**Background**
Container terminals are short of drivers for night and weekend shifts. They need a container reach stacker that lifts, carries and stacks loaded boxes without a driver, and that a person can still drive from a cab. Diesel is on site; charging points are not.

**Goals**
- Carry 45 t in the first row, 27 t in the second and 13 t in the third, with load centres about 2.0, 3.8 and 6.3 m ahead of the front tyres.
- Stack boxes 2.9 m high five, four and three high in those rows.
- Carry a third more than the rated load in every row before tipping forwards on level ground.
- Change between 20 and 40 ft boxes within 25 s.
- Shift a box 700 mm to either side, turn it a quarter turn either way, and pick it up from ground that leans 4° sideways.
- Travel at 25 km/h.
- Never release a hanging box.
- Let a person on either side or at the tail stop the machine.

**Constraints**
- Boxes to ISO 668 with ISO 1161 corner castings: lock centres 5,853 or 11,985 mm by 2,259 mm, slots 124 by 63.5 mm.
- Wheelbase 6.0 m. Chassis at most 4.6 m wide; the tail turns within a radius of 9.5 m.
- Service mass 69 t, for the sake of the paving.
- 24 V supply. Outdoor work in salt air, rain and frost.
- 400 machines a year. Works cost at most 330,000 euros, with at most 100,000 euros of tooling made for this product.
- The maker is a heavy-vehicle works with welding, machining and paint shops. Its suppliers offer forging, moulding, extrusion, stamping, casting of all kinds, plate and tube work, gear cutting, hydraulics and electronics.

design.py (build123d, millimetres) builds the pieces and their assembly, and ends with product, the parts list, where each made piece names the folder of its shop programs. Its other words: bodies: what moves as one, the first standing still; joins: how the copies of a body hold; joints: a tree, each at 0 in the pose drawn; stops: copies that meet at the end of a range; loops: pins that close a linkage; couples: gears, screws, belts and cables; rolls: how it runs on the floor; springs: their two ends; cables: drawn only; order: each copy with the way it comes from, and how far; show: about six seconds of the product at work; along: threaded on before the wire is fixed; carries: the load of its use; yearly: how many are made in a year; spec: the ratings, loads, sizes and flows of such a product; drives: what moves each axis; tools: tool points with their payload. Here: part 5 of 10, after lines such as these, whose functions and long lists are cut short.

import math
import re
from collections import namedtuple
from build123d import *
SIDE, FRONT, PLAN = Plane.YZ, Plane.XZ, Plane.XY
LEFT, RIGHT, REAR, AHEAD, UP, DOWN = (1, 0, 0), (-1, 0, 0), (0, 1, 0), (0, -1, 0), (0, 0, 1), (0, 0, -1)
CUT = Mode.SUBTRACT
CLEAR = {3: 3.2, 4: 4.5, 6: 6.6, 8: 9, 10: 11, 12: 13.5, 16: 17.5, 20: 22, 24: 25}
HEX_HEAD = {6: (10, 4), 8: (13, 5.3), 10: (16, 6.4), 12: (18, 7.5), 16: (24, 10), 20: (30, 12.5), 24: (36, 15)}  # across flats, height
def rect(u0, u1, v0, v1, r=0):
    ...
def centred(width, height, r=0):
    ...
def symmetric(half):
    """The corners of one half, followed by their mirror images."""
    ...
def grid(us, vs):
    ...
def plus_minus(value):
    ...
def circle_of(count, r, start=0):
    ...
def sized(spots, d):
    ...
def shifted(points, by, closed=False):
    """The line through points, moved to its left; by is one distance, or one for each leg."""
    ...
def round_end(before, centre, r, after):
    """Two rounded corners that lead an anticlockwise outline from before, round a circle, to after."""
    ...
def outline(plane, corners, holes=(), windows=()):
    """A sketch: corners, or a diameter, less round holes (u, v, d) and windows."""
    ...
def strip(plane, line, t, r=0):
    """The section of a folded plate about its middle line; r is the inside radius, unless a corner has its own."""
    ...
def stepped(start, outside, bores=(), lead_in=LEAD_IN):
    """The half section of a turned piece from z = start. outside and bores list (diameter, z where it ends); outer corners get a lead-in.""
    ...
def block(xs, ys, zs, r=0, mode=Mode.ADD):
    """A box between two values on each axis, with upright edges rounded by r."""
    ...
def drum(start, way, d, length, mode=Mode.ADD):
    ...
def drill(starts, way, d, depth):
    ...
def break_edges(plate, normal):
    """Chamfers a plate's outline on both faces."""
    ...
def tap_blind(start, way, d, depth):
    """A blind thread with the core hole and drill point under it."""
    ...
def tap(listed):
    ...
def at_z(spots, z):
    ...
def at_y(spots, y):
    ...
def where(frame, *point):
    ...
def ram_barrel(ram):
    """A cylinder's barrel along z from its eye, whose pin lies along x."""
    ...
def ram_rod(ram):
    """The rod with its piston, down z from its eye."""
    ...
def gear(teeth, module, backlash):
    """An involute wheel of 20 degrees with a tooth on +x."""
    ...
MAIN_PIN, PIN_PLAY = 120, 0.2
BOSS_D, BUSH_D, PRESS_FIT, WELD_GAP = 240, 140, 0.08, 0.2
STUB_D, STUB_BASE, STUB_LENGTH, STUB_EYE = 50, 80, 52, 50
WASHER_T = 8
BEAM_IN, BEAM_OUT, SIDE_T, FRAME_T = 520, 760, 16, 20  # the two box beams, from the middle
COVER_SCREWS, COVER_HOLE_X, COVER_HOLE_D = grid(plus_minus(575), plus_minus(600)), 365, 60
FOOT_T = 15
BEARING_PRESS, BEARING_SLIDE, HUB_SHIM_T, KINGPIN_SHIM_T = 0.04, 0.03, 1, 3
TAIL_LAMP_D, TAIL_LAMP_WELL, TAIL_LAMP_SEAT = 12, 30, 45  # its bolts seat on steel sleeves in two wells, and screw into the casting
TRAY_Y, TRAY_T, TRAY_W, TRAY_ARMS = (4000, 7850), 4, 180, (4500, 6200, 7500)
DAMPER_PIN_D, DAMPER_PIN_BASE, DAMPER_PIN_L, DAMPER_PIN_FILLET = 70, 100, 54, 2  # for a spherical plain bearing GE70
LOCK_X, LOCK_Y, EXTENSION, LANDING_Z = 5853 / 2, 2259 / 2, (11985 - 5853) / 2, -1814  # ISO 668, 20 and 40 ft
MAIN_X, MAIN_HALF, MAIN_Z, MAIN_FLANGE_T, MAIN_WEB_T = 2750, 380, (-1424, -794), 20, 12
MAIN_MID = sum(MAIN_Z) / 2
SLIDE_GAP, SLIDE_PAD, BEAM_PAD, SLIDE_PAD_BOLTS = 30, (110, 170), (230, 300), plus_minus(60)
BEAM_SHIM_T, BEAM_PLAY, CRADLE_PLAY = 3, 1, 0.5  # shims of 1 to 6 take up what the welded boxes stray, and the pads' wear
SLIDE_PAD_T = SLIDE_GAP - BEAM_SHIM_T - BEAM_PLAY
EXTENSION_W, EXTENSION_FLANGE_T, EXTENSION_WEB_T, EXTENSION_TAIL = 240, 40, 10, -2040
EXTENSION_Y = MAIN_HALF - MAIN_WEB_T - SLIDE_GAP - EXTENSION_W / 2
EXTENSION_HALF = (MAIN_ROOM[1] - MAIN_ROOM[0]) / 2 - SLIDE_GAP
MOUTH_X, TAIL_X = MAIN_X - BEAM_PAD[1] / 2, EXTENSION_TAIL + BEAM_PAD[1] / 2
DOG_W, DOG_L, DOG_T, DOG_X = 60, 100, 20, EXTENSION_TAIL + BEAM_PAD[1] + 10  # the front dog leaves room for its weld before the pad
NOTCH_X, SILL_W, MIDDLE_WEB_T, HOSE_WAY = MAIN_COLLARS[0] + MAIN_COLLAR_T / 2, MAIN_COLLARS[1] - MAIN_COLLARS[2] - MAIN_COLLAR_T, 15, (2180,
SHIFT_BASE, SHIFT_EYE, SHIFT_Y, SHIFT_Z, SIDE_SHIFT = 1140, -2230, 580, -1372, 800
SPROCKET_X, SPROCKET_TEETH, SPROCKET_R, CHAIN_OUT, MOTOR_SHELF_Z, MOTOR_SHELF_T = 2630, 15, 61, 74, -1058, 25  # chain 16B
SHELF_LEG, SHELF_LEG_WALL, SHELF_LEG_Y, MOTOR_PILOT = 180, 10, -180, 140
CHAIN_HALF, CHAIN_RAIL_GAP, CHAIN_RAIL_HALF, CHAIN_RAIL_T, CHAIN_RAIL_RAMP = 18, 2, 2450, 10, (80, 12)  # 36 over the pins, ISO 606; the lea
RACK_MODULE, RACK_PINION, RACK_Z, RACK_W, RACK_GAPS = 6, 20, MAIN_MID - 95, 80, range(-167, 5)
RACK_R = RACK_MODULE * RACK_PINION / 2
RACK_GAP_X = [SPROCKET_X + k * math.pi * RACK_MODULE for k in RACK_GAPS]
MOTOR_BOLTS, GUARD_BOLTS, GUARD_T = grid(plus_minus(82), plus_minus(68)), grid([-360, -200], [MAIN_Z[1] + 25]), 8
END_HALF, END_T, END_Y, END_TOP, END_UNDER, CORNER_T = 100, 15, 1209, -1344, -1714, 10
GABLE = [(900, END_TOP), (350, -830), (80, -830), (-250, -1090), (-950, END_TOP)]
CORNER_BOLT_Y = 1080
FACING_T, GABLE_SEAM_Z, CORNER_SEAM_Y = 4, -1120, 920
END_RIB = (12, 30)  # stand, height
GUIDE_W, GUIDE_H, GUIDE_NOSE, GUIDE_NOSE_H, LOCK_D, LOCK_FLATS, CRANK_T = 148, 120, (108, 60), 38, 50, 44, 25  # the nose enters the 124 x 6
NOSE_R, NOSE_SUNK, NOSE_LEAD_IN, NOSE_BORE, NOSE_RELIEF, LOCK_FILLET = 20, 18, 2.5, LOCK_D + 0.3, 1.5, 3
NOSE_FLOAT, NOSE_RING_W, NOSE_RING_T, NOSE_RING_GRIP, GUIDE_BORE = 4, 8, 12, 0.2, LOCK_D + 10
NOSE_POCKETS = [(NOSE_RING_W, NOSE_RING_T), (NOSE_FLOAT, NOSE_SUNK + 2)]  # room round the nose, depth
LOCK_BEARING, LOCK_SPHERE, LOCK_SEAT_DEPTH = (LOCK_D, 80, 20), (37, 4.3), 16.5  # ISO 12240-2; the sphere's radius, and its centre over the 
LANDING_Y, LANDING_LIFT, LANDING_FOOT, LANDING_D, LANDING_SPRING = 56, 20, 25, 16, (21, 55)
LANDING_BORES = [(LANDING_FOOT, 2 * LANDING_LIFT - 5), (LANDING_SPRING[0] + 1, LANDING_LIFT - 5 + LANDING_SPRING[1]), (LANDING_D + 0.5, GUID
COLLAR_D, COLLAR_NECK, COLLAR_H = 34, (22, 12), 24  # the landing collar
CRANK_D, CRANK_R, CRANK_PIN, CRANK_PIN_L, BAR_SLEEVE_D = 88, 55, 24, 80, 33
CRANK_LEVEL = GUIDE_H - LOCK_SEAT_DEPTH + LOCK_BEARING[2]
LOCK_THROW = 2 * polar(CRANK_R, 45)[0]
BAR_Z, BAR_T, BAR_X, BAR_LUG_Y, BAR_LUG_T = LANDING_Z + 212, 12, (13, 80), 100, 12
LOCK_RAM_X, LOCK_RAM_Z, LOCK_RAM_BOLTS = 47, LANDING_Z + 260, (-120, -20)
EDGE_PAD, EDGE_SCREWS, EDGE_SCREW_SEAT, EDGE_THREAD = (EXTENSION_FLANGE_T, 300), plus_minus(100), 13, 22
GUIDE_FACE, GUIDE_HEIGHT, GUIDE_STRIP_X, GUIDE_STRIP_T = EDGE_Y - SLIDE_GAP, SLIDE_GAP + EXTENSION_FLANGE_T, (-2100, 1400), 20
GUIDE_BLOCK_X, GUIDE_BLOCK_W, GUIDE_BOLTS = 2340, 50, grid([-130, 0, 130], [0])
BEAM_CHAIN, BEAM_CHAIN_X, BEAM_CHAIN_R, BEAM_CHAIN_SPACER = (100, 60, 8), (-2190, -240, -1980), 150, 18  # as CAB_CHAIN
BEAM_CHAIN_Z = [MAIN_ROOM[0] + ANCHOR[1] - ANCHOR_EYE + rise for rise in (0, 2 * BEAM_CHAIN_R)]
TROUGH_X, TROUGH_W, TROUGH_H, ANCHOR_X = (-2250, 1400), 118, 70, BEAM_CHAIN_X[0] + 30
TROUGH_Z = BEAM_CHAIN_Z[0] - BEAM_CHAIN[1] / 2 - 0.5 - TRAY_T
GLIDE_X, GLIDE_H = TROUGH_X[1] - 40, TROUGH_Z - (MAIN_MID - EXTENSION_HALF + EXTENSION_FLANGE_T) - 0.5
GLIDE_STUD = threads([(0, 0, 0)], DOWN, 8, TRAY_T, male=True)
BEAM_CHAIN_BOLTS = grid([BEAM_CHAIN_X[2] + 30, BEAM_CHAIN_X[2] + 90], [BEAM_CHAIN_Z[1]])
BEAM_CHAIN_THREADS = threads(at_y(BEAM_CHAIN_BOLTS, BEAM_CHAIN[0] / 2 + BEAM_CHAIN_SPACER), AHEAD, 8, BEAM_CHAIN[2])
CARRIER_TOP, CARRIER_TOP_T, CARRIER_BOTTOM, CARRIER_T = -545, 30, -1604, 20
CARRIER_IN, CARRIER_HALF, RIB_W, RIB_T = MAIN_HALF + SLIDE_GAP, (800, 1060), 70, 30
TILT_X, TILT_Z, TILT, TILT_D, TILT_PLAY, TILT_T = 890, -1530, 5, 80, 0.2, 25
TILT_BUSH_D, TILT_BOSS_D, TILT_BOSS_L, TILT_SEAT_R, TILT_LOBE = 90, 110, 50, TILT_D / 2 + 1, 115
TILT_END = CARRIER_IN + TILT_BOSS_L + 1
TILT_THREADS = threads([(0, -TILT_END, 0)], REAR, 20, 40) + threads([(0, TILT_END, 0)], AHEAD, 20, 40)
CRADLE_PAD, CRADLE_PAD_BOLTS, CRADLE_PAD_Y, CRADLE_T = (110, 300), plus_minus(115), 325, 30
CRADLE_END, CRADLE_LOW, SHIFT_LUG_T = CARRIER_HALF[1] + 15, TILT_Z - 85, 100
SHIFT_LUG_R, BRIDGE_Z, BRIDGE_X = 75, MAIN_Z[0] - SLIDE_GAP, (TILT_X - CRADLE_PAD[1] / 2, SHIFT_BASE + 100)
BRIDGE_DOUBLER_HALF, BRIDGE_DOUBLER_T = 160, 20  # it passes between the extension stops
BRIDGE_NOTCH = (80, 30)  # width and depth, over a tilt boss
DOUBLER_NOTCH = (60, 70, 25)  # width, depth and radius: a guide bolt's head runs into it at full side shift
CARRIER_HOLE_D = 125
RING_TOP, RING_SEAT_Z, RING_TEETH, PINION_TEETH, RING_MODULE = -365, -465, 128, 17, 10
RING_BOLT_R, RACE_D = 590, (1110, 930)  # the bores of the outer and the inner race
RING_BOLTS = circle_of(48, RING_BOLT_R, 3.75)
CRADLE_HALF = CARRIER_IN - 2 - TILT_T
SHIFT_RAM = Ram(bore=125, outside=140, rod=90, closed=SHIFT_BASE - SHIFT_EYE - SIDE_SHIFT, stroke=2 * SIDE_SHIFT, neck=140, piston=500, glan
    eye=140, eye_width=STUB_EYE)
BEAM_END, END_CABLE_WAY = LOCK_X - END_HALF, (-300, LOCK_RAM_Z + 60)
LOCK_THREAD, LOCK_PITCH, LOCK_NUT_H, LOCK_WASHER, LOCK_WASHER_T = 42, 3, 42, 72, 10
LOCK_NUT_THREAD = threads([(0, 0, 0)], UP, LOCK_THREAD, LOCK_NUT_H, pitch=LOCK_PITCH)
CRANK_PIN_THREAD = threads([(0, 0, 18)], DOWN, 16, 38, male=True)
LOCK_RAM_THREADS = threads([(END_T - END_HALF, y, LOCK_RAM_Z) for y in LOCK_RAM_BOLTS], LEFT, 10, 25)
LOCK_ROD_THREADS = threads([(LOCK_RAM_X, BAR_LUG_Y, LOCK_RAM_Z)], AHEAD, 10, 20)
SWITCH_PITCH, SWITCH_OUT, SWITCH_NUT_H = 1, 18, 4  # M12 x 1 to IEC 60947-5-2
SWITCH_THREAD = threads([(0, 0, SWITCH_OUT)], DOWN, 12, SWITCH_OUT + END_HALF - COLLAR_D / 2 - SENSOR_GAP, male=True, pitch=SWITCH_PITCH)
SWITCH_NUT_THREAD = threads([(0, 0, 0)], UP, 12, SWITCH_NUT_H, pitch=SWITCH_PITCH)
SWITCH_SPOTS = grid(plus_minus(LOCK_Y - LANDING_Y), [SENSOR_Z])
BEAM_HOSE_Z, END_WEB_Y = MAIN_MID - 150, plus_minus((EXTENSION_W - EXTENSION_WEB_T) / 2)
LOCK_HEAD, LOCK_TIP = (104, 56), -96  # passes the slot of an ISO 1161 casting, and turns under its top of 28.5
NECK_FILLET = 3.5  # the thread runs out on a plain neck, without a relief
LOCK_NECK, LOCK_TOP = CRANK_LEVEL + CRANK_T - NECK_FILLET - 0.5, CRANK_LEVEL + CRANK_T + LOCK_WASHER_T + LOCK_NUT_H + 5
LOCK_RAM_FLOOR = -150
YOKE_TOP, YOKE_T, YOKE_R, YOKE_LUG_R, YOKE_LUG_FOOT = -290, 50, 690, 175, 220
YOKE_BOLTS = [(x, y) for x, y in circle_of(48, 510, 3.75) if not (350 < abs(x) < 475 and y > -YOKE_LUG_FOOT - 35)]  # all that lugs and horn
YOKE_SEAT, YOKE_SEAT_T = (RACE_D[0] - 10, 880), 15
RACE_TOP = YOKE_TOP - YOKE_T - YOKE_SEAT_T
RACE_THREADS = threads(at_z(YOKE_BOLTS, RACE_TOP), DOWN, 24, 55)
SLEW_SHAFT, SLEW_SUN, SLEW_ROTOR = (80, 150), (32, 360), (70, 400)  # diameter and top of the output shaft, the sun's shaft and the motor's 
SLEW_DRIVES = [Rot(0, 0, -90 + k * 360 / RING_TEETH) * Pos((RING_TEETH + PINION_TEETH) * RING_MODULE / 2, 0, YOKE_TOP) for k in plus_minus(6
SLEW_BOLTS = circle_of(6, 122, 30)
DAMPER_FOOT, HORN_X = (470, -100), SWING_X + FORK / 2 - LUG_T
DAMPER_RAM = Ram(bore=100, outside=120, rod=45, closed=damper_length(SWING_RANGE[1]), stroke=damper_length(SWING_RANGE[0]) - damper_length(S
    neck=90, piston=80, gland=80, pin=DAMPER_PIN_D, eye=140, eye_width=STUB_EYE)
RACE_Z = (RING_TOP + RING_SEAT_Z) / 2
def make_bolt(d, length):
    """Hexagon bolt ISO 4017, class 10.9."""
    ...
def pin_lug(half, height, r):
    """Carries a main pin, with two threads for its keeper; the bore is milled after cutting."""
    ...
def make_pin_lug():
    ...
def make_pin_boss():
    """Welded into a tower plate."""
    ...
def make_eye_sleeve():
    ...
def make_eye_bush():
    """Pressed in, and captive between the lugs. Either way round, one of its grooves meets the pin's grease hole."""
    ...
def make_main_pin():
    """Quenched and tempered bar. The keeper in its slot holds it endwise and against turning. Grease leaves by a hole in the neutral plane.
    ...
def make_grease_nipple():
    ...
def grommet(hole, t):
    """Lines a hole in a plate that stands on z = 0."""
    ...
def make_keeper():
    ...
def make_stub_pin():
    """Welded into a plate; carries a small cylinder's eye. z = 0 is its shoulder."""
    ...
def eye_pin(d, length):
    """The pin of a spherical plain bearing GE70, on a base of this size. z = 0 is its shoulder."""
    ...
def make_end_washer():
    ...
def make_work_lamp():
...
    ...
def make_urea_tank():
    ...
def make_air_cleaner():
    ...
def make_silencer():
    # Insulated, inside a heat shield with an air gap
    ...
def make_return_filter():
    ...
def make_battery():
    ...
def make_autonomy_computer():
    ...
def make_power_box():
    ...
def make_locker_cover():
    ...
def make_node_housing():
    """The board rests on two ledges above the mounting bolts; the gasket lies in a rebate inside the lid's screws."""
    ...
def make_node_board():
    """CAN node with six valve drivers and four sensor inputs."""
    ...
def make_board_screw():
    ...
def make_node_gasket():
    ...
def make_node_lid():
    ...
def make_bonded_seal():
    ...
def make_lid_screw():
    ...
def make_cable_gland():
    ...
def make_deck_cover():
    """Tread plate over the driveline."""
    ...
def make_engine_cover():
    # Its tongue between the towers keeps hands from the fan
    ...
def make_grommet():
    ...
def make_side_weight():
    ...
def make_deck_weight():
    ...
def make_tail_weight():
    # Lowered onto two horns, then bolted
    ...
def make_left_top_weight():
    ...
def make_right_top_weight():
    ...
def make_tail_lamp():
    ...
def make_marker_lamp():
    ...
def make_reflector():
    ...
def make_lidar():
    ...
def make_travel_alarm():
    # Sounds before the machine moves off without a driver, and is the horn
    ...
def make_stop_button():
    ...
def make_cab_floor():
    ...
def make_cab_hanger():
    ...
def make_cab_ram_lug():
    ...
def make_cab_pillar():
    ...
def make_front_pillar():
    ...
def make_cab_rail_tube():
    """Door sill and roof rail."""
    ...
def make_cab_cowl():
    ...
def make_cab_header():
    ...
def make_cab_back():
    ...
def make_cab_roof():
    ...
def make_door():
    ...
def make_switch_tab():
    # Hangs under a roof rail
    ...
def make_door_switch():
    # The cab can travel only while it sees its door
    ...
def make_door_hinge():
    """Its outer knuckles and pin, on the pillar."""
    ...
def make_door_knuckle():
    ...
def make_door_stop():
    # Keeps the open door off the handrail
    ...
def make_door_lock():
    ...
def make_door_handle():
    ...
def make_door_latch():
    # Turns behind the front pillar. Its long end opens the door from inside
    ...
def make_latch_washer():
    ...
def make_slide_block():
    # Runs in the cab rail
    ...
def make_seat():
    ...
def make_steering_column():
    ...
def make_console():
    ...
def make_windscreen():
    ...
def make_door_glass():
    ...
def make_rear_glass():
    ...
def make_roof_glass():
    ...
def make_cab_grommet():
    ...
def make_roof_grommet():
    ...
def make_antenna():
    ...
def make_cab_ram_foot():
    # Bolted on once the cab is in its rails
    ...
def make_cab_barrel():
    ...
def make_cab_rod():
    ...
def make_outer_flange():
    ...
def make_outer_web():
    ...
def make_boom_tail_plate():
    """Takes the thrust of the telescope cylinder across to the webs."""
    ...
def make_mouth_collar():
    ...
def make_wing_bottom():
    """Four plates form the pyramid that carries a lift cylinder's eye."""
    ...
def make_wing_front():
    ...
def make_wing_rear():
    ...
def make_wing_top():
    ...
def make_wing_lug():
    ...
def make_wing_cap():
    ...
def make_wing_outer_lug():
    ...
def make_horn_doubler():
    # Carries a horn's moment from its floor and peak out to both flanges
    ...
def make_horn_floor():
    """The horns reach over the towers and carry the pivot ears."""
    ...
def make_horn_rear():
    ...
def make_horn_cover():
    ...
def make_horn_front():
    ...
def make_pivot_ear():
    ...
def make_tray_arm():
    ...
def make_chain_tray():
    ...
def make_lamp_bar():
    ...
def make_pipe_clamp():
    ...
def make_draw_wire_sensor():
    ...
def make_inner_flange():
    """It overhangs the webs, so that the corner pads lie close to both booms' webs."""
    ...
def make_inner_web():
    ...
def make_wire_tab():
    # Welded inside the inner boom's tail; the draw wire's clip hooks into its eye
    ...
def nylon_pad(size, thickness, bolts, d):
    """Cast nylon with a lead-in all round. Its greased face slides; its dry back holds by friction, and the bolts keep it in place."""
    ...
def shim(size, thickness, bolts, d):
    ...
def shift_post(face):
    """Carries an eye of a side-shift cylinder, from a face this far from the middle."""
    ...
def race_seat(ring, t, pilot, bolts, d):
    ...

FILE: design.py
def make_tilt_boss():
    with BuildPart() as part:
        revolve(stepped(-TILT_BOSS_L / 2, [(TILT_BOSS_D, TILT_BOSS_L / 2)], [(TILT_BUSH_D, TILT_BOSS_L / 2)]), Axis.Z)
    return part.part


def make_tilt_bush():
    with BuildPart() as part:
        revolve(stepped(-TILT_BOSS_L / 2, [(TILT_BUSH_D + 0.06, TILT_BOSS_L / 2)], [(TILT_D + TILT_PLAY, TILT_BOSS_L / 2)]), Axis.Z)
    return part.part


def make_carrier_rib():
    with BuildPart() as part:
        extrude(outline(SIDE, centred(RIB_W, 1050)), RIB_T / 2, both=True)
    return part.part


def make_carrier_brow():
    with BuildPart() as part:
        extrude(outline(PLAN, centred(1580, RIB_W)), CARRIER_T / 2, both=True)
    return part.part


def make_middle_rib():
    with BuildPart() as part:
        extrude(outline(SIDE, [(0, 0), (0, -460), (-RIB_W + 20, -420), (-RIB_W, 0)]), RIB_T / 2, both=True)
    return part.part


def make_slide_pad():
    with BuildPart() as part:
        nylon_pad(SLIDE_PAD, SLIDE_PAD_T, SLIDE_PAD_BOLTS, 10)
    return part.part


def make_pad_cover():
    with BuildPart() as part:
        extrude(outline(PLAN, centred(*SLIDE_PAD, 10), sized(grid([0], SLIDE_PAD_BOLTS), CLEAR[10])), WASHER_T, dir=DOWN)
    return part.part


def make_carrier_grommet():
    with BuildPart() as part:
        grommet(CARRIER_HOLE_D, CARRIER_T)
    return part.part


def make_cradle_side():
    """Turns on the right shaft, and rests on the left one."""
    r, top = TILT_SEAT_R, TILT_Z + TILT_D / 2
    low, high = CRADLE_LOW, MAIN_Z[0] - 6
    notch = [(TILT_X - r - 5, low), (TILT_X - r, TILT_Z - 10), (TILT_X - r, top, r), (TILT_X + r, top, r), (TILT_X + r, low)]
    with BuildPart() as part:
        extrude(outline(FRONT, [(-CRADLE_END, low), *notch, (CRADLE_END, low), (CRADLE_END, high), (-CRADLE_END, high)], [(-TILT_X, TILT_Z, TILT_BOSS_D + WELD_GAP)]),
            TILT_T / 2, both=True)
    return part.part


def make_cradle_bridge():
    """Carries two pads, and backs a shift lug."""
    holes = sized(grid([TILT_X + x for x in CRADLE_PAD_BOLTS], plus_minus(CRADLE_PAD_Y)), CLEAR[10])
    start, end, floor = TILT_X - BRIDGE_NOTCH[0] / 2, TILT_X + BRIDGE_NOTCH[0] / 2, CRADLE_HALF - BRIDGE_NOTCH[1]
    side = [(BRIDGE_X[0], CRADLE_HALF), (start, CRADLE_HALF), (start, floor, 15), (end, floor, 15), (end, CRADLE_HALF), (BRIDGE_X[1], CRADLE_HALF)]
    with BuildPart() as part:
        extrude(outline(PLAN, [*[(x, -y, *r) for x, y, *r in side], *side[::-1]], holes), CRADLE_T, dir=DOWN)
    return part.part


def make_bridge_doubler():
    # Welded all round on a bridge, between its pads; it carries the cylinder's moment over the tilt shaft
    (width, depth, r), end = DOUBLER_NOTCH, BRIDGE_X[1] - 15
    rear, front = [GUIDE_FACE - GUIDE_BLOCK_W / 2 + y for y in plus_minus(width / 2)]
    corners = rect(BRIDGE_X[0] + 15, end, -BRIDGE_DOUBLER_HALF, BRIDGE_DOUBLER_HALF, 40)
    notch = [(end, front), (end - depth, front, r), (end - depth, rear, r), (end, rear)]
    with BuildPart() as part:
        extrude(outline(PLAN, [*corners[:2], *notch, *corners[2:]]), BRIDGE_DOUBLER_T, dir=UP)
    return part.part


def make_bridge_rib():
    with BuildPart() as part:
        extrude(outline(SIDE, rect(-CRADLE_HALF, CRADLE_HALF, CRADLE_LOW + 5, BRIDGE_Z - CRADLE_T)), TILT_T / 2, both=True)
    return part.part


def make_shift_lug():
    """Reaches out of the carrier, and takes the thrust of a side-shift cylinder."""
    root = [(CRADLE_END, MAIN_Z[0] - 6), (CRADLE_END, CRADLE_LOW), (CRADLE_END + 70, CRADLE_LOW), (BRIDGE_X[1], BRIDGE_Z - CRADLE_T - 15), (BRIDGE_X[1], BRIDGE_Z)]
    with BuildPart() as part:
        extrude(outline(FRONT, [*root, *round_end(root[-1], (SHIFT_BASE, SHIFT_Z), SHIFT_LUG_R, root[0])]), SHIFT_LUG_T / 2, both=True)
    return part.part


def make_cradle_post():
    with BuildPart() as part:
        shift_post(CRADLE_HALF + SHIFT_LUG_T)
    return part.part


def make_cradle_pad():
    # The main beam slides on four of them
    with BuildPart() as part:
        nylon_pad(CRADLE_PAD, SLIDE_GAP - CRADLE_PLAY, CRADLE_PAD_BOLTS, 10)
    return part.part


def make_tilt_shaft():
    # Measures its load on two axes, so that it may turn. Its cable leaves between the cradle's sides
    with BuildPart() as part:
        drum((0, -TILT_END, 0), REAR, TILT_D, 2 * TILT_END)
        tap(TILT_THREADS)
    return part.part


def make_tilt_rail():
    with BuildPart() as part:
        extrude(outline(FRONT, centred(2 * TILT_X + 150, 150, 75), sized(grid(plus_minus(TILT_X), [0]), CLEAR[20])), TILT_T / 2, both=True)
    return part.part


def make_shaft_washer():
    with BuildPart() as part:
        extrude(outline(PLAN, 120, [(0, 0, CLEAR[20])]), WASHER_T, dir=UP)
    return part.part


def make_shift_barrel():
    """A pipe in four band clamps leads from the holding valve to the rod side."""
    r, end = SHIFT_RAM.outside / 2, SHIFT_RAM.neck + SHIFT_RAM.piston + SHIFT_RAM.stroke
    with BuildPart() as part:
        ram_barrel(SHIFT_RAM)
        block((15, 75), (r - 8, r + 40), (190, 290), 6)
        drum((45, r + 8, 290), UP, 18, end - 290)
        for z in (650, 1300, 1950, end - 15):
            revolve(stepped(z, [(SHIFT_RAM.outside + 8, z + 30)], [(SHIFT_RAM.outside - 4, z + 30)]), Axis.Z)
            block((30, 60), (r - 12, r + 23), (z, z + 30), 4)
    return part.part


def make_shift_rod():
    with BuildPart() as part:
        ram_rod(SHIFT_RAM)
    return part.part


def make_spreader_valve():
    with BuildPart() as part:
        standard_foot()
        block((-150, 150), (-90, 90), (FOOT_T, 66), 8)
    return part.part


# ---- Extension beams, end beams and twistlocks


def make_extension_flange():
    with BuildPart() as part:
        extrude(outline(PLAN, rect(EXTENSION_TAIL, BEAM_END, -EXTENSION_W / 2, EXTENSION_W / 2),
            sized([(TAIL_X + dx, 0) for dx in SLIDE_PAD_BOLTS], CLEAR[10])), EXTENSION_FLANGE_T / 2, both=True)
        for dx in EDGE_SCREWS:
            tap_blind((TAIL_X + dx, -EXTENSION_W / 2, 0), REAR, 8, EDGE_THREAD)
    return part.part


def make_stop_dog():
    # Welded to the lower flange, behind and ahead of the tail pad, so that steel meets the stops
    with BuildPart() as part:
        extrude(outline(PLAN, centred(DOG_W, DOG_L)), DOG_T, dir=DOWN)
    return part.part


def make_extension_web():
    half = EXTENSION_HALF - EXTENSION_FLANGE_T
    holes = sized([(TAIL_X + dx, 0) for dx in SLIDE_PAD_BOLTS], CLEAR[10]) + sized([(x, z - MAIN_MID) for x, z in BEAM_CHAIN_BOLTS], CLEAR[8])
    with BuildPart() as part:
        extrude(outline(FRONT, rect(EXTENSION_TAIL, BEAM_END, -half, half), holes),
            EXTENSION_WEB_T / 2, both=True)
    return part.part


def make_beam_chain():
    # Its lower end is anchored in the trough, along which it unrolls as the beam runs out. Drawn as one stiff piece in the beam
    (width, height, _), moving, high = BEAM_CHAIN, BEAM_CHAIN_X[2], BEAM_CHAIN_Z[1]
    with BuildPart() as part:
        chain_loop(FRONT, BEAM_CHAIN, BEAM_CHAIN_X, BEAM_CHAIN_Z)
        block((moving, moving + 120), (width / 2, width / 2 + BEAM_CHAIN_SPACER), (high - height / 2, high + height / 2))
        tap(BEAM_CHAIN_THREADS)
    return part.part


def make_chain_trough():
    # Reaches from the anchors into an extension beam, and carries the drag chain's lower run above the beam's tail at every stroke
    half = (TROUGH_W - TRAY_T) / 2
    with BuildPart() as part:
        extrude(strip(SIDE.offset(TROUGH_X[0]), symmetric([(half, TROUGH_H), (half, TRAY_T / 2)]), TRAY_T, 6), TROUGH_X[1] - TROUGH_X[0], dir=LEFT)
        drill([(ANCHOR_X, -TROUGH_W / 2, BEAM_CHAIN_Z[0] - TROUGH_Z)], REAR, 14, TROUGH_W)
        drill([(GLIDE_X, 0, 0)], UP, 8, TRAY_T)
    return part.part


def make_trough_glide():
    # Under the trough's free end; it rides on the extension beam's lower flange, which never leaves it
    with BuildPart() as part:
        revolve(stepped(0, [(40, GLIDE_H)], lead_in=3), Axis.Z)
        tap(GLIDE_STUD)
    return part.part


def make_extension_rack():
    # Its teeth are induction hardened, and its soft back is welded along the inner web
    tip, root = RACK_R - RACK_MODULE, RACK_R + 1.25 * RACK_MODULE
    flank = [(math.pi * RACK_MODULE / 4 - (y - RACK_R) * math.tan(math.radians(20)), y) for y in (tip, root)]
    gap = [*[(-x, y) for x, y in flank], *flank[::-1]]
    start, end, back = round(RACK_GAP_X[0]) - 10, round(RACK_GAP_X[-1]) + 10, EXTENSION_Y - EXTENSION_W / 2
    with BuildPart() as part:
        extrude(outline(PLAN, [(start, tip), *[(at + x, y) for at in RACK_GAP_X for x, y in gap], (end, tip), (end, back), (start, back)]), RACK_W / 2,
            both=True)
    return part.part


def end_plate(holes=(), windows=()):
    foot = [(-END_Y, LANDING_Z), (-1010, LANDING_Z), (-960, END_UNDER)]
    corners = [*foot, *[(-y, z) for y, z in foot[::-1]], (END_Y, END_TOP, 26), *[(*c, 40) for c in GABLE], (-END_Y, END_TOP, 26)]
    extrude(outline(SIDE, corners, holes, windows), END_T / 2, both=True)
    for y in plus_minus(CORNER_BOLT_Y):
        tap_blind((0, y, END_TOP), DOWN, 8, 18)


def make_inner_end_plate():
    with BuildPart() as part:
        end_plate([*sized(grid(LOCK_RAM_BOLTS, [LOCK_RAM_Z]), CLEAR[10]), *sized(SWITCH_SPOTS, 12),
            (EXTENSION_Y, BEAM_HOSE_Z, 100), (*END_CABLE_WAY, COVER_HOLE_D)])
    return part.part


def make_end_web():
    # Carries a web of the extension beam on through the end beam
    half = EXTENSION_HALF - EXTENSION_FLANGE_T
    with BuildPart() as part:
        extrude(outline(FRONT, rect(END_T - END_HALF, END_HALF - END_T, MAIN_MID - half - 70, MAIN_MID + half), [(0, BEAM_HOSE_Z, 90)]), END_T / 2, both=True)
    return part.part


def make_end_shelf():
    # Carries its lower flange on likewise
    with BuildPart() as part:
        extrude(outline(PLAN, centred(2 * (END_HALF - END_T), 2 * END_WEB_Y[0] - END_T)), EXTENSION_FLANGE_T / 2, both=True)
    return part.part


def nose_section(room):
    return centred(GUIDE_NOSE[0] + 2 * room, GUIDE_NOSE[1] + 2 * room, NOSE_R + room)


def make_lock_guide():
    """Its underside lands on the corner casting. The twistlock hangs from the seat in its top and swings in the large bore; the landing pin runs in the stepped one."""
    with BuildPart() as part:
        block(plus_minus(END_HALF - END_T), plus_minus(GUIDE_W / 2), (0, GUIDE_H))
        for room, depth in NOSE_POCKETS:
            extrude(outline(PLAN, nose_section(room)), depth, dir=UP, mode=CUT)
        drill([(0, 0, GUIDE_H)], DOWN, GUIDE_BORE, GUIDE_H)
        drill([(0, 0, GUIDE_H)], DOWN, LOCK_BEARING[1] - BEARING_PRESS, LOCK_SEAT_DEPTH)
        for d, depth in LANDING_BORES:
            drill([(0, -LANDING_Y, 0)], UP, d, depth)
    return part.part


def lock_bearing_ring(inner):
    """A ring of the angular contact plain bearing, whose top face lies on z = 0."""
    (bore, outside, height), (r, centre) = LOCK_BEARING, LOCK_SPHERE
    low, high, wall, r = (1 - height, 0, bore / 2, r) if inner else (-height, -2, outside / 2, r + 0.02)
    sphere = [(math.sqrt(r**2 - (centre - z) ** 2), z) for z in (low, (low + high) / 2, high)]
    with BuildSketch(FRONT) as section:
        with BuildLine():
            ThreePointArc(*sphere)
            Polyline(sphere[2], (wall, high), (wall, low), sphere[0])
        make_face()
    return section.sketch


def make_lock_seat():
    with BuildPart() as part:
        revolve(lock_bearing_ring(False), Axis.Z)
    return part.part


def make_lock_ball():
    with BuildPart() as part:
        revolve(lock_bearing_ring(True), Axis.Z)
    return part.part


def make_nose_ring():
    # Cellular rubber, squeezed between guide and nose. It centres the lock, and keeps dirt out
    with BuildPart() as part:
        extrude(outline(PLAN, nose_section(NOSE_RING_W + NOSE_RING_GRIP), windows=[nose_section(-NOSE_RING_GRIP)]), NOSE_RING_T, dir=UP)
    return part.part


def make_guide_nose():
    """The hardened wear part that enters the corner casting. It lies on the lock's head and swings with it; its pocket keeps it from turning."""
    top, r = NOSE_SUNK + GUIDE_NOSE_H, NOSE_BORE / 2
    with BuildPart() as part:
        body = extrude(outline(PLAN, nose_section(0)), top, dir=UP)
        chamfer(body.faces().sort_by(Axis.Z)[-1].outer_wire().edges(), NOSE_LEAD_IN)
        revolve(outline(FRONT, [(0, 0), (r, 0), (r, top - NOSE_RELIEF), (r + NOSE_RELIEF, top), (0, top)]), Axis.Z, mode=CUT)
    return part.part


def make_end_beam_floor():
    with BuildPart() as part:
        extrude(outline(PLAN, centred(2 * (END_HALF - END_T), 1920)), CORNER_T, dir=UP)
    return part.part


def make_gable_flange():
    with BuildPart() as part:
        extrude(strip(SIDE, shifted(GABLE, 14), CORNER_T, 25), END_HALF - END_T, both=True)
    return part.part


def make_outer_end_plate():
    """The lock cylinder is reached through its window."""
    with BuildPart() as part:
        end_plate(windows=[rect(-360, 370, LOCK_RAM_Z - 72, LOCK_RAM_Z + 38, 35)])
    return part.part


def make_gable_cap():
    """Doubles the peak of the outer end plate."""
    def on_seam(low, high):
        return (low[0] + (high[0] - low[0]) * (GABLE_SEAM_Z - low[1]) / (high[1] - low[1]), GABLE_SEAM_Z)

    corners = [on_seam(*GABLE[:2]), *[(*corner, 40) for corner in GABLE[1:4]], on_seam(*GABLE[3:])]
    with BuildPart() as part:
        extrude(outline(SIDE, corners), FACING_T / 2, both=True)
    return part.part


def make_corner_facing():
    """Takes the knocks of the neighbouring containers."""
    corners = [(CORNER_SEAM_Y, END_UNDER), (960, END_UNDER), (1010, LANDING_Z), (END_Y, LANDING_Z), (END_Y, END_TOP, 26), (CORNER_SEAM_Y, END_TOP)]
    with BuildPart() as part:
        extrude(outline(SIDE, corners), FACING_T / 2, both=True)
    return part.part


def make_end_rib():
    with BuildPart() as part:
        extrude(outline(SIDE, rect(1 - CORNER_SEAM_Y, CORNER_SEAM_Y - 1, END_UNDER, END_UNDER + END_RIB[1])), END_RIB[0] / 2, both=True)
    return part.part


def make_beam_pad():
    # Reaches from web to web of an extension beam
    with BuildPart() as part:
        nylon_pad(BEAM_PAD, SLIDE_PAD_T, SLIDE_PAD_BOLTS, 10)
    return part.part


def make_beam_shim():
    with BuildPart() as part:
        shim(BEAM_PAD, BEAM_SHIM_T, SLIDE_PAD_BOLTS, 10)
    return part.part


def make_slide_shim():
    with BuildPart() as part:
        shim(SLIDE_PAD, BEAM_SHIM_T, SLIDE_PAD_BOLTS, 10)
    return part.part


def make_edge_pad():
    # Its screws' heads lie below the depth that it may wear
    with BuildPart() as part:
        nylon_pad(EDGE_PAD, SLIDE_PAD_T, EDGE_SCREWS, CLEAR[8])
        drill(at_z(grid([0], EDGE_SCREWS), SLIDE_PAD_T), DOWN, 15, EDGE_SCREW_SEAT)
    return part.part


def make_edge_shim():
    # Also sets the rack's mesh
    with BuildPart() as part:
        shim(EDGE_PAD, BEAM_SHIM_T, EDGE_SCREWS, 8)
    return part.part


def make_edge_screw():
    with BuildPart() as part:
        drum((0, 0, 0), UP, 13, 8)
        drum((0, 0, 0), DOWN, 8, 35)
        extrude(outline(PLAN.offset(4), circle_of(6, 3.5)), 4, dir=UP, mode=CUT)
    return part.part


def make_landing_spring():
    with BuildPart() as part:
        revolve(stepped(0, [LANDING_SPRING], [(LANDING_SPRING[0] - 4, LANDING_SPRING[1])], 0), Axis.Z)
    return part.part


def make_landing_pin():
    """The container lifts it, and its collar leaves the crank's notch."""
    with BuildPart() as part:
        revolve(stepped(-LANDING_LIFT, [(LANDING_FOOT - 0.3, LANDING_LIFT - 5), (LANDING_D, GUIDE_H)], lead_in=0.5), Axis.Z)
        tap_blind((0, 0, GUIDE_H), DOWN, 8, 18)
    return part.part


def make_landing_collar():
    with BuildPart() as part:
        revolve(stepped(GUIDE_H, [(COLLAR_NECK[0], GUIDE_H + COLLAR_NECK[1]), (COLLAR_D, GUIDE_H + COLLAR_H)], lead_in=0.5), Axis.Z)
        drill([(0, 0, GUIDE_H)], UP, CLEAR[8], COLLAR_H)
    return part.part


def make_twistlock():
    under, r, neck = -GUIDE_NOSE_H - 0.4, (LOCK_D - 0.1) / 2, LOCK_THREAD / 2
    corners = [(0, LOCK_TIP), (14, LOCK_TIP), (LOCK_HEAD[0] / 2, under - 25), (LOCK_HEAD[0] / 2, under), (r, under, LOCK_FILLET), (r, LOCK_NECK),
        (neck, LOCK_NECK, NECK_FILLET), (neck, LOCK_TOP - 2), (neck - 2, LOCK_TOP), (0, LOCK_TOP)]
    with BuildPart() as part:
        revolve(outline(FRONT, corners), Axis.Z)
        for way in (1, -1):
            block((-60, 60), (way * LOCK_HEAD[1] / 2, way * 60), (LOCK_TIP, under), mode=CUT)
            block((-60, 60), (way * LOCK_FLATS / 2, way * 60), (CRANK_LEVEL, LOCK_TOP), mode=CUT)
    return part.part


def make_lock_crank():
    # A notch meets the landing collar at each end of its quarter turn
    with BuildPart() as part:
        extrude(outline(PLAN, CRANK_D), CRANK_T, dir=UP)
        extrude(outline(PLAN, rect(0, CRANK_R + 19, -19, 19, 19)), CRANK_T, dir=UP)
        drill(at_z(circle_of(4, LANDING_Y, 45), 0), UP, COLLAR_D + 5, CRANK_T)
        drill([(CRANK_R, 0, 0)], UP, 16, CRANK_T)
        with BuildSketch():
            Circle(LOCK_D / 2)
            Rectangle(2 * LOCK_D, LOCK_FLATS + 0.3, rotation=45, mode=Mode.INTERSECT)
        extrude(amount=CRANK_T, mode=CUT)
    return part.part


def make_lock_nut():
    with BuildPart() as part:
        extrude(outline(PLAN, circle_of(6, 37.5)), LOCK_NUT_H, dir=UP)
        tap(LOCK_NUT_THREAD)
    return part.part


def make_lock_washer():
    # Bridges the crank's hole under the nut
    with BuildPart() as part:
        revolve(stepped(0, [(LOCK_WASHER, LOCK_WASHER_T)], [(LOCK_THREAD + 1, LOCK_WASHER_T)], 0), Axis.Z)
    return part.part


def make_bar_sleeve():
    # Quenched and tempered bar, clamped on the crank by its pin. The lock bar lies on its shoulder and works its neck
    height = BAR_Z - LANDING_Z - CRANK_LEVEL - CRANK_T - 0.2
    with BuildPart() as part:
        revolve(stepped(0, [(BAR_SLEEVE_D, height), (CRANK_PIN, CRANK_PIN_L)], lead_in=0.5), Axis.Z)
        drill([(0, 0, 0)], UP, 16.5, CRANK_PIN_L)
    return part.part


def make_lock_bar():
    # Its two slots work the cranks, and leave the locks their float
    middle, r, end = -LOCK_THROW / 2, CRANK_PIN / 2 + 0.5, CRANK_PIN / 2 + 5
    slots = [rect(LOCK_THROW / 2 - end, CRANK_R + end, middle + y - r, middle + y + r, r) for y in plus_minus(LOCK_Y)]
    with BuildPart() as part:
        extrude(outline(PLAN, rect(*BAR_X, middle - LOCK_Y - 28, middle + LOCK_Y + 28, 10), windows=slots), BAR_T, dir=UP)
    return part.part


def make_bar_lug():
    with BuildPart() as part:
        extrude(outline(FRONT, [(-25, BAR_Z + BAR_T), (25, BAR_Z + BAR_T), (25, LOCK_RAM_Z + 22, 15), (-25, LOCK_RAM_Z + 22, 15)],
            [(0, LOCK_RAM_Z, CLEAR[10])]), BAR_LUG_T, dir=REAR)
    return part.part


def make_crank_pin():
    with BuildPart() as part:
        revolve(stepped(0, [(16, CRANK_PIN_L), (34.5, CRANK_PIN_L + 3)], lead_in=0.3), Axis.Z)
        extrude(outline(PLAN.offset(CRANK_PIN_L), circle_of(6, HEX_HEAD[16][0] / math.sqrt(3))), 14.4, dir=UP)
        tap(CRANK_PIN_THREAD)
    return part.part


def make_lock_barrel():
    with BuildPart() as part:
        drum((LOCK_RAM_X, LOCK_RAM_FLOOR - 20, LOCK_RAM_Z), REAR, 56, LOCK_THROW + 90)
        block((END_T - END_HALF, LOCK_RAM_X), (LOCK_RAM_BOLTS[0] - 25, LOCK_RAM_BOLTS[1] + 15), (LOCK_RAM_Z - 20, LOCK_RAM_Z + 20))
        drum((LOCK_RAM_X, LOCK_RAM_FLOOR, LOCK_RAM_Z), REAR, 40, LOCK_THROW + 30, CUT)
        drum((LOCK_RAM_X, LOCK_RAM_FLOOR, LOCK_RAM_Z), REAR, 22.2, LOCK_THROW + 90, CUT)
        tap(LOCK_RAM_THREADS)
    return part.part


def make_lock_rod():
    with BuildPart() as part:
        drum((LOCK_RAM_X, LOCK_RAM_FLOOR, LOCK_RAM_Z), REAR, 39.8, 30)
        drum((LOCK_RAM_X, LOCK_RAM_FLOOR, LOCK_RAM_Z), REAR, 22, BAR_LUG_Y - LOCK_RAM_FLOOR)
        tap(LOCK_ROD_THREADS)
    return part.part


def make_landing_switch():
    # Screwed in to its gap, and locked by a nut
    with BuildPart() as part:
        tap(SWITCH_THREAD)
    return part.part


def make_switch_nut():
    with BuildPart() as part:
        extrude(outline(PLAN, circle_of(6, 9.8)), SWITCH_NUT_H, dir=UP)
        tap(SWITCH_NUT_THREAD)
    return part.part

def make_corner_cover():
    y, z = END_Y + CORNER_T / 2, END_TOP + CORNER_T / 2
    with BuildPart() as part:
        extrude(strip(SIDE, [(960, z), (y, z), (y, LANDING_Z)], CORNER_T, 25), END_HALF, both=True)
        drill(at_z(grid(plus_minus(END_HALF - END_T / 2), [CORNER_BOLT_Y]), END_TOP), UP, CLEAR[8], CORNER_T)
        drill(at_y(grid([0], [-1520, -1650]), END_Y), REAR, 70, CORNER_T)
    return part.part


def make_camera():
    with BuildPart() as part:
        block((-45, 45), (-35, 35), (0, 60), 10)
        sensor_foot()
    return part.part


def sprocket_shaft(face, top):
    """Shaft, sprocket and pinion, from a flange at height face."""
    z, low = MAIN_MID - face, RACK_Z - RACK_W / 2 - face
    extrude(outline(PLAN.offset(z), 2 * SPROCKET_R + 12, sized(circle_of(SPROCKET_TEETH, SPROCKET_R + 1), 16)), 8, both=True)
    extrude(PLAN.offset(low) * gear(RACK_PINION, RACK_MODULE, 0.8), RACK_W, dir=UP)
    drum((0, 0, low), UP, 96, z + STUB_EYE / 2 - low)
    drum((0, 0, low), UP, 50, top - low)


def make_extension_motor():
    with BuildPart() as part:
        extrude(outline(PLAN, centred(196, 168, 14), sized(MOTOR_BOLTS, CLEAR[12])), FOOT_T, dir=UP)
        revolve(stepped(-10, [(MOTOR_PILOT - 0.1, 1)]), Axis.Z)
        revolve(stepped(FOOT_T, [(136, 70), (186, 200), (170, 290), (150, 440)], [(0, 440)], 4), Axis.Z)
        block((-50, 50), (-150, -40), (250, 420), 8)
        drum((0, 0, -10), UP, 50.2, 130.5, CUT)
    return part.part


def make_drive_sprocket():
    with BuildPart() as part:
        sprocket_shaft(MOTOR_SHELF_Z, 120)
    return part.part


def make_idler_housing():
    with BuildPart() as part:
        standard_foot()
        drum((0, 0, 0), DOWN, 130, MAIN_Z[1] - MAIN_MID - STUB_EYE / 2 - 0.5)
        drum((0, 0, -19.5), DOWN, 50.2, 400, CUT)
    return part.part


def make_idler_sprocket():
    with BuildPart() as part:
        sprocket_shaft(MAIN_Z[1], -20)
    return part.part


def make_extension_chain():
    # Turns the far pinion with the motor's. Drawn as a band, with a groove for the teeth
    def loop(r):
        return centred(2 * (SPROCKET_X + r), 2 * r, r)
    with BuildPart() as part:
        extrude(outline(PLAN, loop(CHAIN_OUT), windows=[loop(50)]), CHAIN_HALF, both=True)
        extrude(outline(PLAN, loop(SPROCKET_R + 6.05)), 8.5, both=True, mode=CUT)
    return part.part


def make_motor_guard():
    x, top = NOTCH_X + GUARD_T / 2, -575
    with BuildPart() as part:
        extrude(strip(FRONT, [(x, MAIN_Z[1] + 3), (x, top), (2800, top)], GUARD_T, 20), 250, both=True)
        drill([(NOTCH_X, y + 150, z) for y, z in GUARD_BOLTS], LEFT, CLEAR[12], GUARD_T)
    return part.part


# ---- Rotator


def make_outer_race():
    with BuildPart() as part:
        extrude(PLAN.offset(RING_SEAT_Z) * gear(RING_TEETH, RING_MODULE, 0.6), RING_TOP - RING_SEAT_Z, dir=UP)
        revolve(outline(FRONT, [(0, RING_SEAT_Z), (555, RING_SEAT_Z), (555, RACE_Z - 15), (570, RACE_Z), (555, RACE_Z + 15), (555, RING_TOP), (0, RING_TOP)]),
            Axis.Z, mode=CUT)
        drill(at_z(RING_BOLTS, RING_TOP), DOWN, CLEAR[20], RING_TOP - RING_SEAT_Z)
    return part.part


def make_inner_race():
    top, bottom, bore = RACE_TOP, RING_SEAT_Z + 15, RACE_D[1] / 2
    with BuildPart() as part:
        revolve(outline(FRONT, [(bore, bottom), (554.9, bottom), (554.9, RACE_Z - 15), (569.9, RACE_Z), (554.9, RACE_Z + 15), (554.9, top), (bore, top)]), Axis.Z)
        tap(RACE_THREADS)
    return part.part


def make_yoke_plate():
    """Each ring bolt can be turned under one of its two small holes."""
    drives = [where(place, 0, 0, 0)[:2] for place in SLEW_DRIVES]
    x, y = drives[0]
    corners = [(x + 140, y - 165, 150), (YOKE_R, -300, 600), (YOKE_R, YOKE_R, YOKE_R - 1)]
    holes = [(0, 0, 260), *sized(grid([0], plus_minus(RING_BOLT_R)), 70), *sized(drives, 196), *sized(YOKE_BOLTS, CLEAR[24]),
        *sized([where(place, *spot, 0)[:2] for place in SLEW_DRIVES for spot in SLEW_BOLTS], 16)]
    with BuildPart() as part:
        extrude(outline(PLAN, symmetric(corners), holes), YOKE_T, dir=DOWN)
        break_edges(part, Axis.Z)
    return part.part


def make_yoke_seat():
    # Welded under the yoke plate, then faced and drilled with it
    with BuildPart() as part:
        race_seat(YOKE_SEAT, YOKE_SEAT_T, RACE_D[1], YOKE_BOLTS, CLEAR[24])
    return part.part


def make_yoke_lug():
    with BuildPart() as part:
        pin_lug(YOKE_LUG_FOOT, -YOKE_TOP, YOKE_LUG_R)
    return part.part


def make_yoke_horn():
    """Carries a damper's lower eye."""
    foot = [(YOKE_LUG_FOOT + 1, YOKE_TOP), (DAMPER_FOOT[0] + 50, YOKE_TOP)]
    with BuildPart() as part:
        extrude(outline(SIDE, [*foot, *round_end(foot[1], DAMPER_FOOT, 85, (YOKE_LUG_FOOT + 1, -170)), (YOKE_LUG_FOOT + 1, -170)],
            [(*DAMPER_FOOT, DAMPER_PIN_BASE + WELD_GAP)]), 20, both=True)
    return part.part


def make_damper_pin():
    """Quenched and tempered bar, welded in with preheat. The inner ring of the eye's bearing stands on it, and the eye turns in that bearing."""
    with BuildPart() as part:
        eye_pin(DAMPER_PIN_BASE, 70)
    return part.part


def make_slew_drive():
    with BuildPart() as part:
        revolve(stepped(-YOKE_T, [(195, 0), (280, FRAME_T), (190, 230), (205, 260), (160, 340), (125, 440)], lead_in=3), Axis.Z)
        block((40, 120), (-45, 45), (330, 425), 8)
        drill(at_z(SLEW_BOLTS, 0), UP, CLEAR[16], FRAME_T)
        revolve(stepped(-YOKE_T, [(SLEW_SHAFT[0] + PIN_PLAY, SLEW_SHAFT[1] + 0.5), (SLEW_SUN[0] + PIN_PLAY, SLEW_SUN[1] - 0.5),
            (SLEW_ROTOR[0] + PIN_PLAY, SLEW_ROTOR[1] + 0.5)], lead_in=0), Axis.Z, mode=CUT)
    return part.part


def make_slew_rotor():
    # The hydraulic motor's rotor, with the shaft that carries the brake discs and the first sun wheel
    with BuildPart() as part:
        revolve(stepped(SLEW_SHAFT[1] + 0.5, [SLEW_SUN, SLEW_ROTOR]), Axis.Z)
    return part.part


def make_slew_pinion():
    bottom = RING_SEAT_Z - YOKE_TOP + 5
    with BuildPart() as part:
        extrude(PLAN.offset(bottom) * gear(PINION_TEETH, RING_MODULE, 0.6), RING_TOP - RING_SEAT_Z, dir=UP)
        drum((0, 0, bottom), UP, SLEW_SHAFT[0], SLEW_SHAFT[1] - bottom)
    return part.part


def make_damper_barrel():
    with BuildPart() as part:
        ram_barrel(DAMPER_RAM)
    return part.part


def make_damper_rod():
    with BuildPart() as part:
        ram_rod(DAMPER_RAM)
    return part.part


if __name__ == "__main__":
    axle_seat = make_axle_seat()
    front_plate = make_front_plate()
    inner_side_plate = make_inner_side_plate()
    cross_plate = make_cross_plate()
    rear_cross_plate = make_rear_cross_plate()
    rear_deck = make_rear_deck()
    tower_tie = make_tower_tie()
    top_flange = make_top_flange()
    belly_flange = make_belly_flange()
    arch_flange = make_arch_flange()
    tower_front_flange = make_tower_front_flange()
    tower_rear_flange = make_tower_rear_flange()
    tail_flange = make_tail_flange()
    diaphragm_piece = make_diaphragm()
    rear_diaphragm = make_rear_diaphragm()
    shelf_backer = make_shelf_backer()
    outer_side_plate = make_outer_side_plate()
    pin_boss = make_pin_boss()
    tail_plate = make_tail_plate()
    axle_hanger = make_axle_hanger()
    hanger_sleeve = make_eye_sleeve()
    lift_shelf = make_lift_shelf()
    lift_gusset = make_lift_gusset()
    lift_floor = make_lift_floor()
    pin_lug_piece = make_pin_lug()
    mount_bracket = make_mount_bracket()
    cooler_bearer = make_cooler_bearer()
    front_deck = make_front_deck()
    lashing_lug = make_lashing_lug()
    weight_bracket = make_weight_bracket()
    fender_rib = make_fender_rib()
    fender = make_fender()
    fender_skirt = make_fender_skirt()
    lamp_bracket = make_lamp_bracket()
    lamp_tab = make_lamp_tab()
    sensor_tab = make_sensor_tab()
    stair_cheek = make_stair_cheek()
    stair_back = make_stair_back()
    tread = make_tread()
    platform_arm = make_platform_arm()
    platform = make_platform()
    platform_skirt = make_platform_skirt()
    rail_foot = make_rail_foot()
    handrail = make_handrail()
    knee_rail = make_knee_rail()
    grab_rail = make_grab_rail()
    rail_cap = make_rail_cap()
    locker_floor = make_locker_floor()
    locker_ledge = make_locker_ledge()
    cab_rail = make_cab_rail()
    eye_bush = make_eye_bush()
    frame_grommet = make_frame_grommet()
    fender_grommet = make_fender_grommet()
    drive_axle = make_drive_axle()
    drive_hub = make_drive_hub()
    axle_pinion = make_axle_pinion()
    axle_bolt = make_bolt(24, 520)
    propeller_shaft = make_propeller_shaft()
    shaft_bolt = make_bolt(16, 40)
    cooler = make_cooler()
    fan_boot = make_fan_boot()
    cooler_bolt = make_bolt(12, 40)
    engine_mount = make_engine_mount()
    mount_bolt = make_bolt(16, 50)
    engine = make_engine()
    transmission = make_transmission()
    output_flange = make_output_flange()
    bell_bolt = make_bolt(10, 30)
    main_pump = make_main_pump()
    pump_bolt = make_bolt(12, 40)
    main_valve = make_main_valve()
    valve_bolt = make_bolt(16, 50)
    accumulator = make_accumulator()
    foot_bolt = make_bolt(12, 30)
    steer_beam_plate = make_steer_beam_plate()
    steer_beam_web = make_steer_beam_web()
    kingpin_boss = make_kingpin_boss()
    kingpin_shim = make_kingpin_shim()
    dark_pin_lug = pin_lug_piece
    knuckle_sleeve = make_knuckle_sleeve()
    steering_arm = make_steering_arm()
    knuckle_cheek = make_knuckle_cheek()
    knuckle_flange = make_knuckle_flange()
    spindle = make_spindle()
    kingpin_cup = make_kingpin_cup()
    kingpin_cone = make_kingpin_cone()
    kingpin = make_kingpin()
    retainer = make_retainer()
    retainer_bolt = make_bolt(24, 70)
    steering_barrel = make_steering_barrel()
    steering_rod = make_steering_rod()
    steering_bolt = make_bolt(20, 50)
    steering_link = make_steering_link()
    link_pin = make_link_pin()
    end_washer = make_end_washer()
    washer_bolt = make_bolt(16, 35)
    hub_barrel = make_hub_barrel()
    hub_flange = make_hub_flange()
    hub_cup = make_hub_cup()
    hub_cone = make_hub_cone()
    hub_cap = make_hub_cap()
    cap_bolt = make_bolt(8, 25)
    main_pin = make_main_pin()
    grease_nipple = make_grease_nipple()
    keeper = make_keeper()
    keeper_bolt = make_bolt(16, 45)
    front_tyre = make_front_tyre()
    front_rim = make_front_rim()
    front_wheel_bolt = make_bolt(24, 70)
    rear_tyre = front_tyre
    rear_rim = make_rear_rim()
    rear_wheel_bolt = make_bolt(24, 55)
    side_weight = make_side_weight()
    side_weight_bolt = make_bolt(24, 240)
    tank_back = make_tank_back()
    tank_shell_piece = make_tank_shell()
    oil_tank_shell = make_oil_tank_shell()
    tank_end = make_tank_end()
    tank_pad = make_tank_pad()
    filter_pad = make_filter_pad()
    filler_neck = make_filler_neck()
    fuel_nozzle = make_fuel_nozzle()
    tank_bolt = make_bolt(16, 30)
    filler_cap = make_filler_cap()
    urea_tank = make_urea_tank()
    air_cleaner = make_air_cleaner()
    silencer = make_silencer()
    return_filter = make_return_filter()
    battery = make_battery()
    autonomy_computer = make_autonomy_computer()
    power_box = make_power_box()
    locker_bolt = make_bolt(10, 25)
    locker_cover = make_locker_cover()
    cover_bolt = make_bolt(8, 16)
    node_housing = make_node_housing()
    bonded_seal = make_bonded_seal()
    node_bolt = make_bolt(6, 16)
    sensor_bolt = node_bolt
    node_board = make_node_board()
    board_screw = make_board_screw()
    cable_gland = make_cable_gland()
    node_gasket = make_node_gasket()
    node_lid = make_node_lid()
    lid_screw = make_lid_screw()
    deck_cover_piece = make_deck_cover()
    engine_cover = make_engine_cover()
    grommet_piece = make_grommet()
    deck_weight = make_deck_weight()
    deck_weight_bolt = make_bolt(24, 520)
    tail_weight = make_tail_weight()
    tail_weight_bolt = make_bolt(24, 340)
    left_top_weight = make_left_top_weight()
    right_top_weight = make_right_top_weight()
    tail_lamp = make_tail_lamp()
    tail_lamp_bolt = make_bolt(TAIL_LAMP_D, 70)
    top_weight_bolt = make_bolt(20, 80)
    work_lamp = make_work_lamp()
    indicator = make_indicator()
    marker_lamp = make_marker_lamp()
    reflector = make_reflector()
    fender_mat = make_fender_mat()
    lidar = make_lidar()
    travel_alarm = make_travel_alarm()
    stop_button = make_stop_button()
    cab_floor = make_cab_floor()
    cab_hanger = make_cab_hanger()
    cab_ram_lug = make_cab_ram_lug()
    stub_pin = make_stub_pin()
    cab_pillar = make_cab_pillar()
    front_pillar = make_front_pillar()
    cab_rail_tube = make_cab_rail_tube()
    cab_cowl = make_cab_cowl()
    cab_back = make_cab_back()
    cab_roof = make_cab_roof()
    cab_header = make_cab_header()
    door = make_door()
    switch_tab = make_switch_tab()
    door_switch = make_door_switch()
    door_hinge = make_door_hinge()
    door_knuckle = make_door_knuckle()
    door_stop = make_door_stop()
    door_lock = make_door_lock()
    door_handle = make_door_handle()
    door_bolt = make_bolt(6, 16)
    door_latch = make_door_latch()
    latch_washer = make_latch_washer()
    slide_block = make_slide_block()
    pad_bolt = make_bolt(16, 55)
    seat_piece = make_seat()
    steering_column = make_steering_column()
    console = make_console()
    windscreen = make_windscreen()
    door_glass = make_door_glass()
    rear_glass = make_rear_glass()
    roof_glass = make_roof_glass()
    cab_grommet = make_cab_grommet()
    roof_grommet = make_roof_grommet()
    antenna = make_antenna()
    cab_ram_foot = make_cab_ram_foot()
    bracket_bolt = make_bolt(12, 40)
    cab_barrel = make_cab_barrel()
    cab_rod = make_cab_rod()
    outer_flange = make_outer_flange()
    outer_web = make_outer_web()
    boom_tail_plate = make_boom_tail_plate()
    mouth_collar = make_mouth_collar()
    wing_bottom = make_wing_bottom()
    wing_front = make_wing_front()
    wing_rear = make_wing_rear()
    wing_top = make_wing_top()
    wing_lug = make_wing_lug()
    wing_cap = make_wing_cap()
    wing_outer_lug = make_wing_outer_lug()
    horn_doubler = make_horn_doubler()
    horn_floor = make_horn_floor()
    horn_rear = make_horn_rear()
    horn_cover = make_horn_cover()
    horn_front = make_horn_front()
    pivot_ear = make_pivot_ear()
    eye_sleeve = make_eye_sleeve()
    tray_arm = make_tray_arm()
    chain_tray = make_chain_tray()
    lamp_bar = make_lamp_bar()
    pipe_clamp = make_pipe_clamp()
    draw_wire_sensor = make_draw_wire_sensor()
    inner_flange = make_inner_flange()
    inner_web = make_inner_web()
    wire_tab = make_wire_tab()
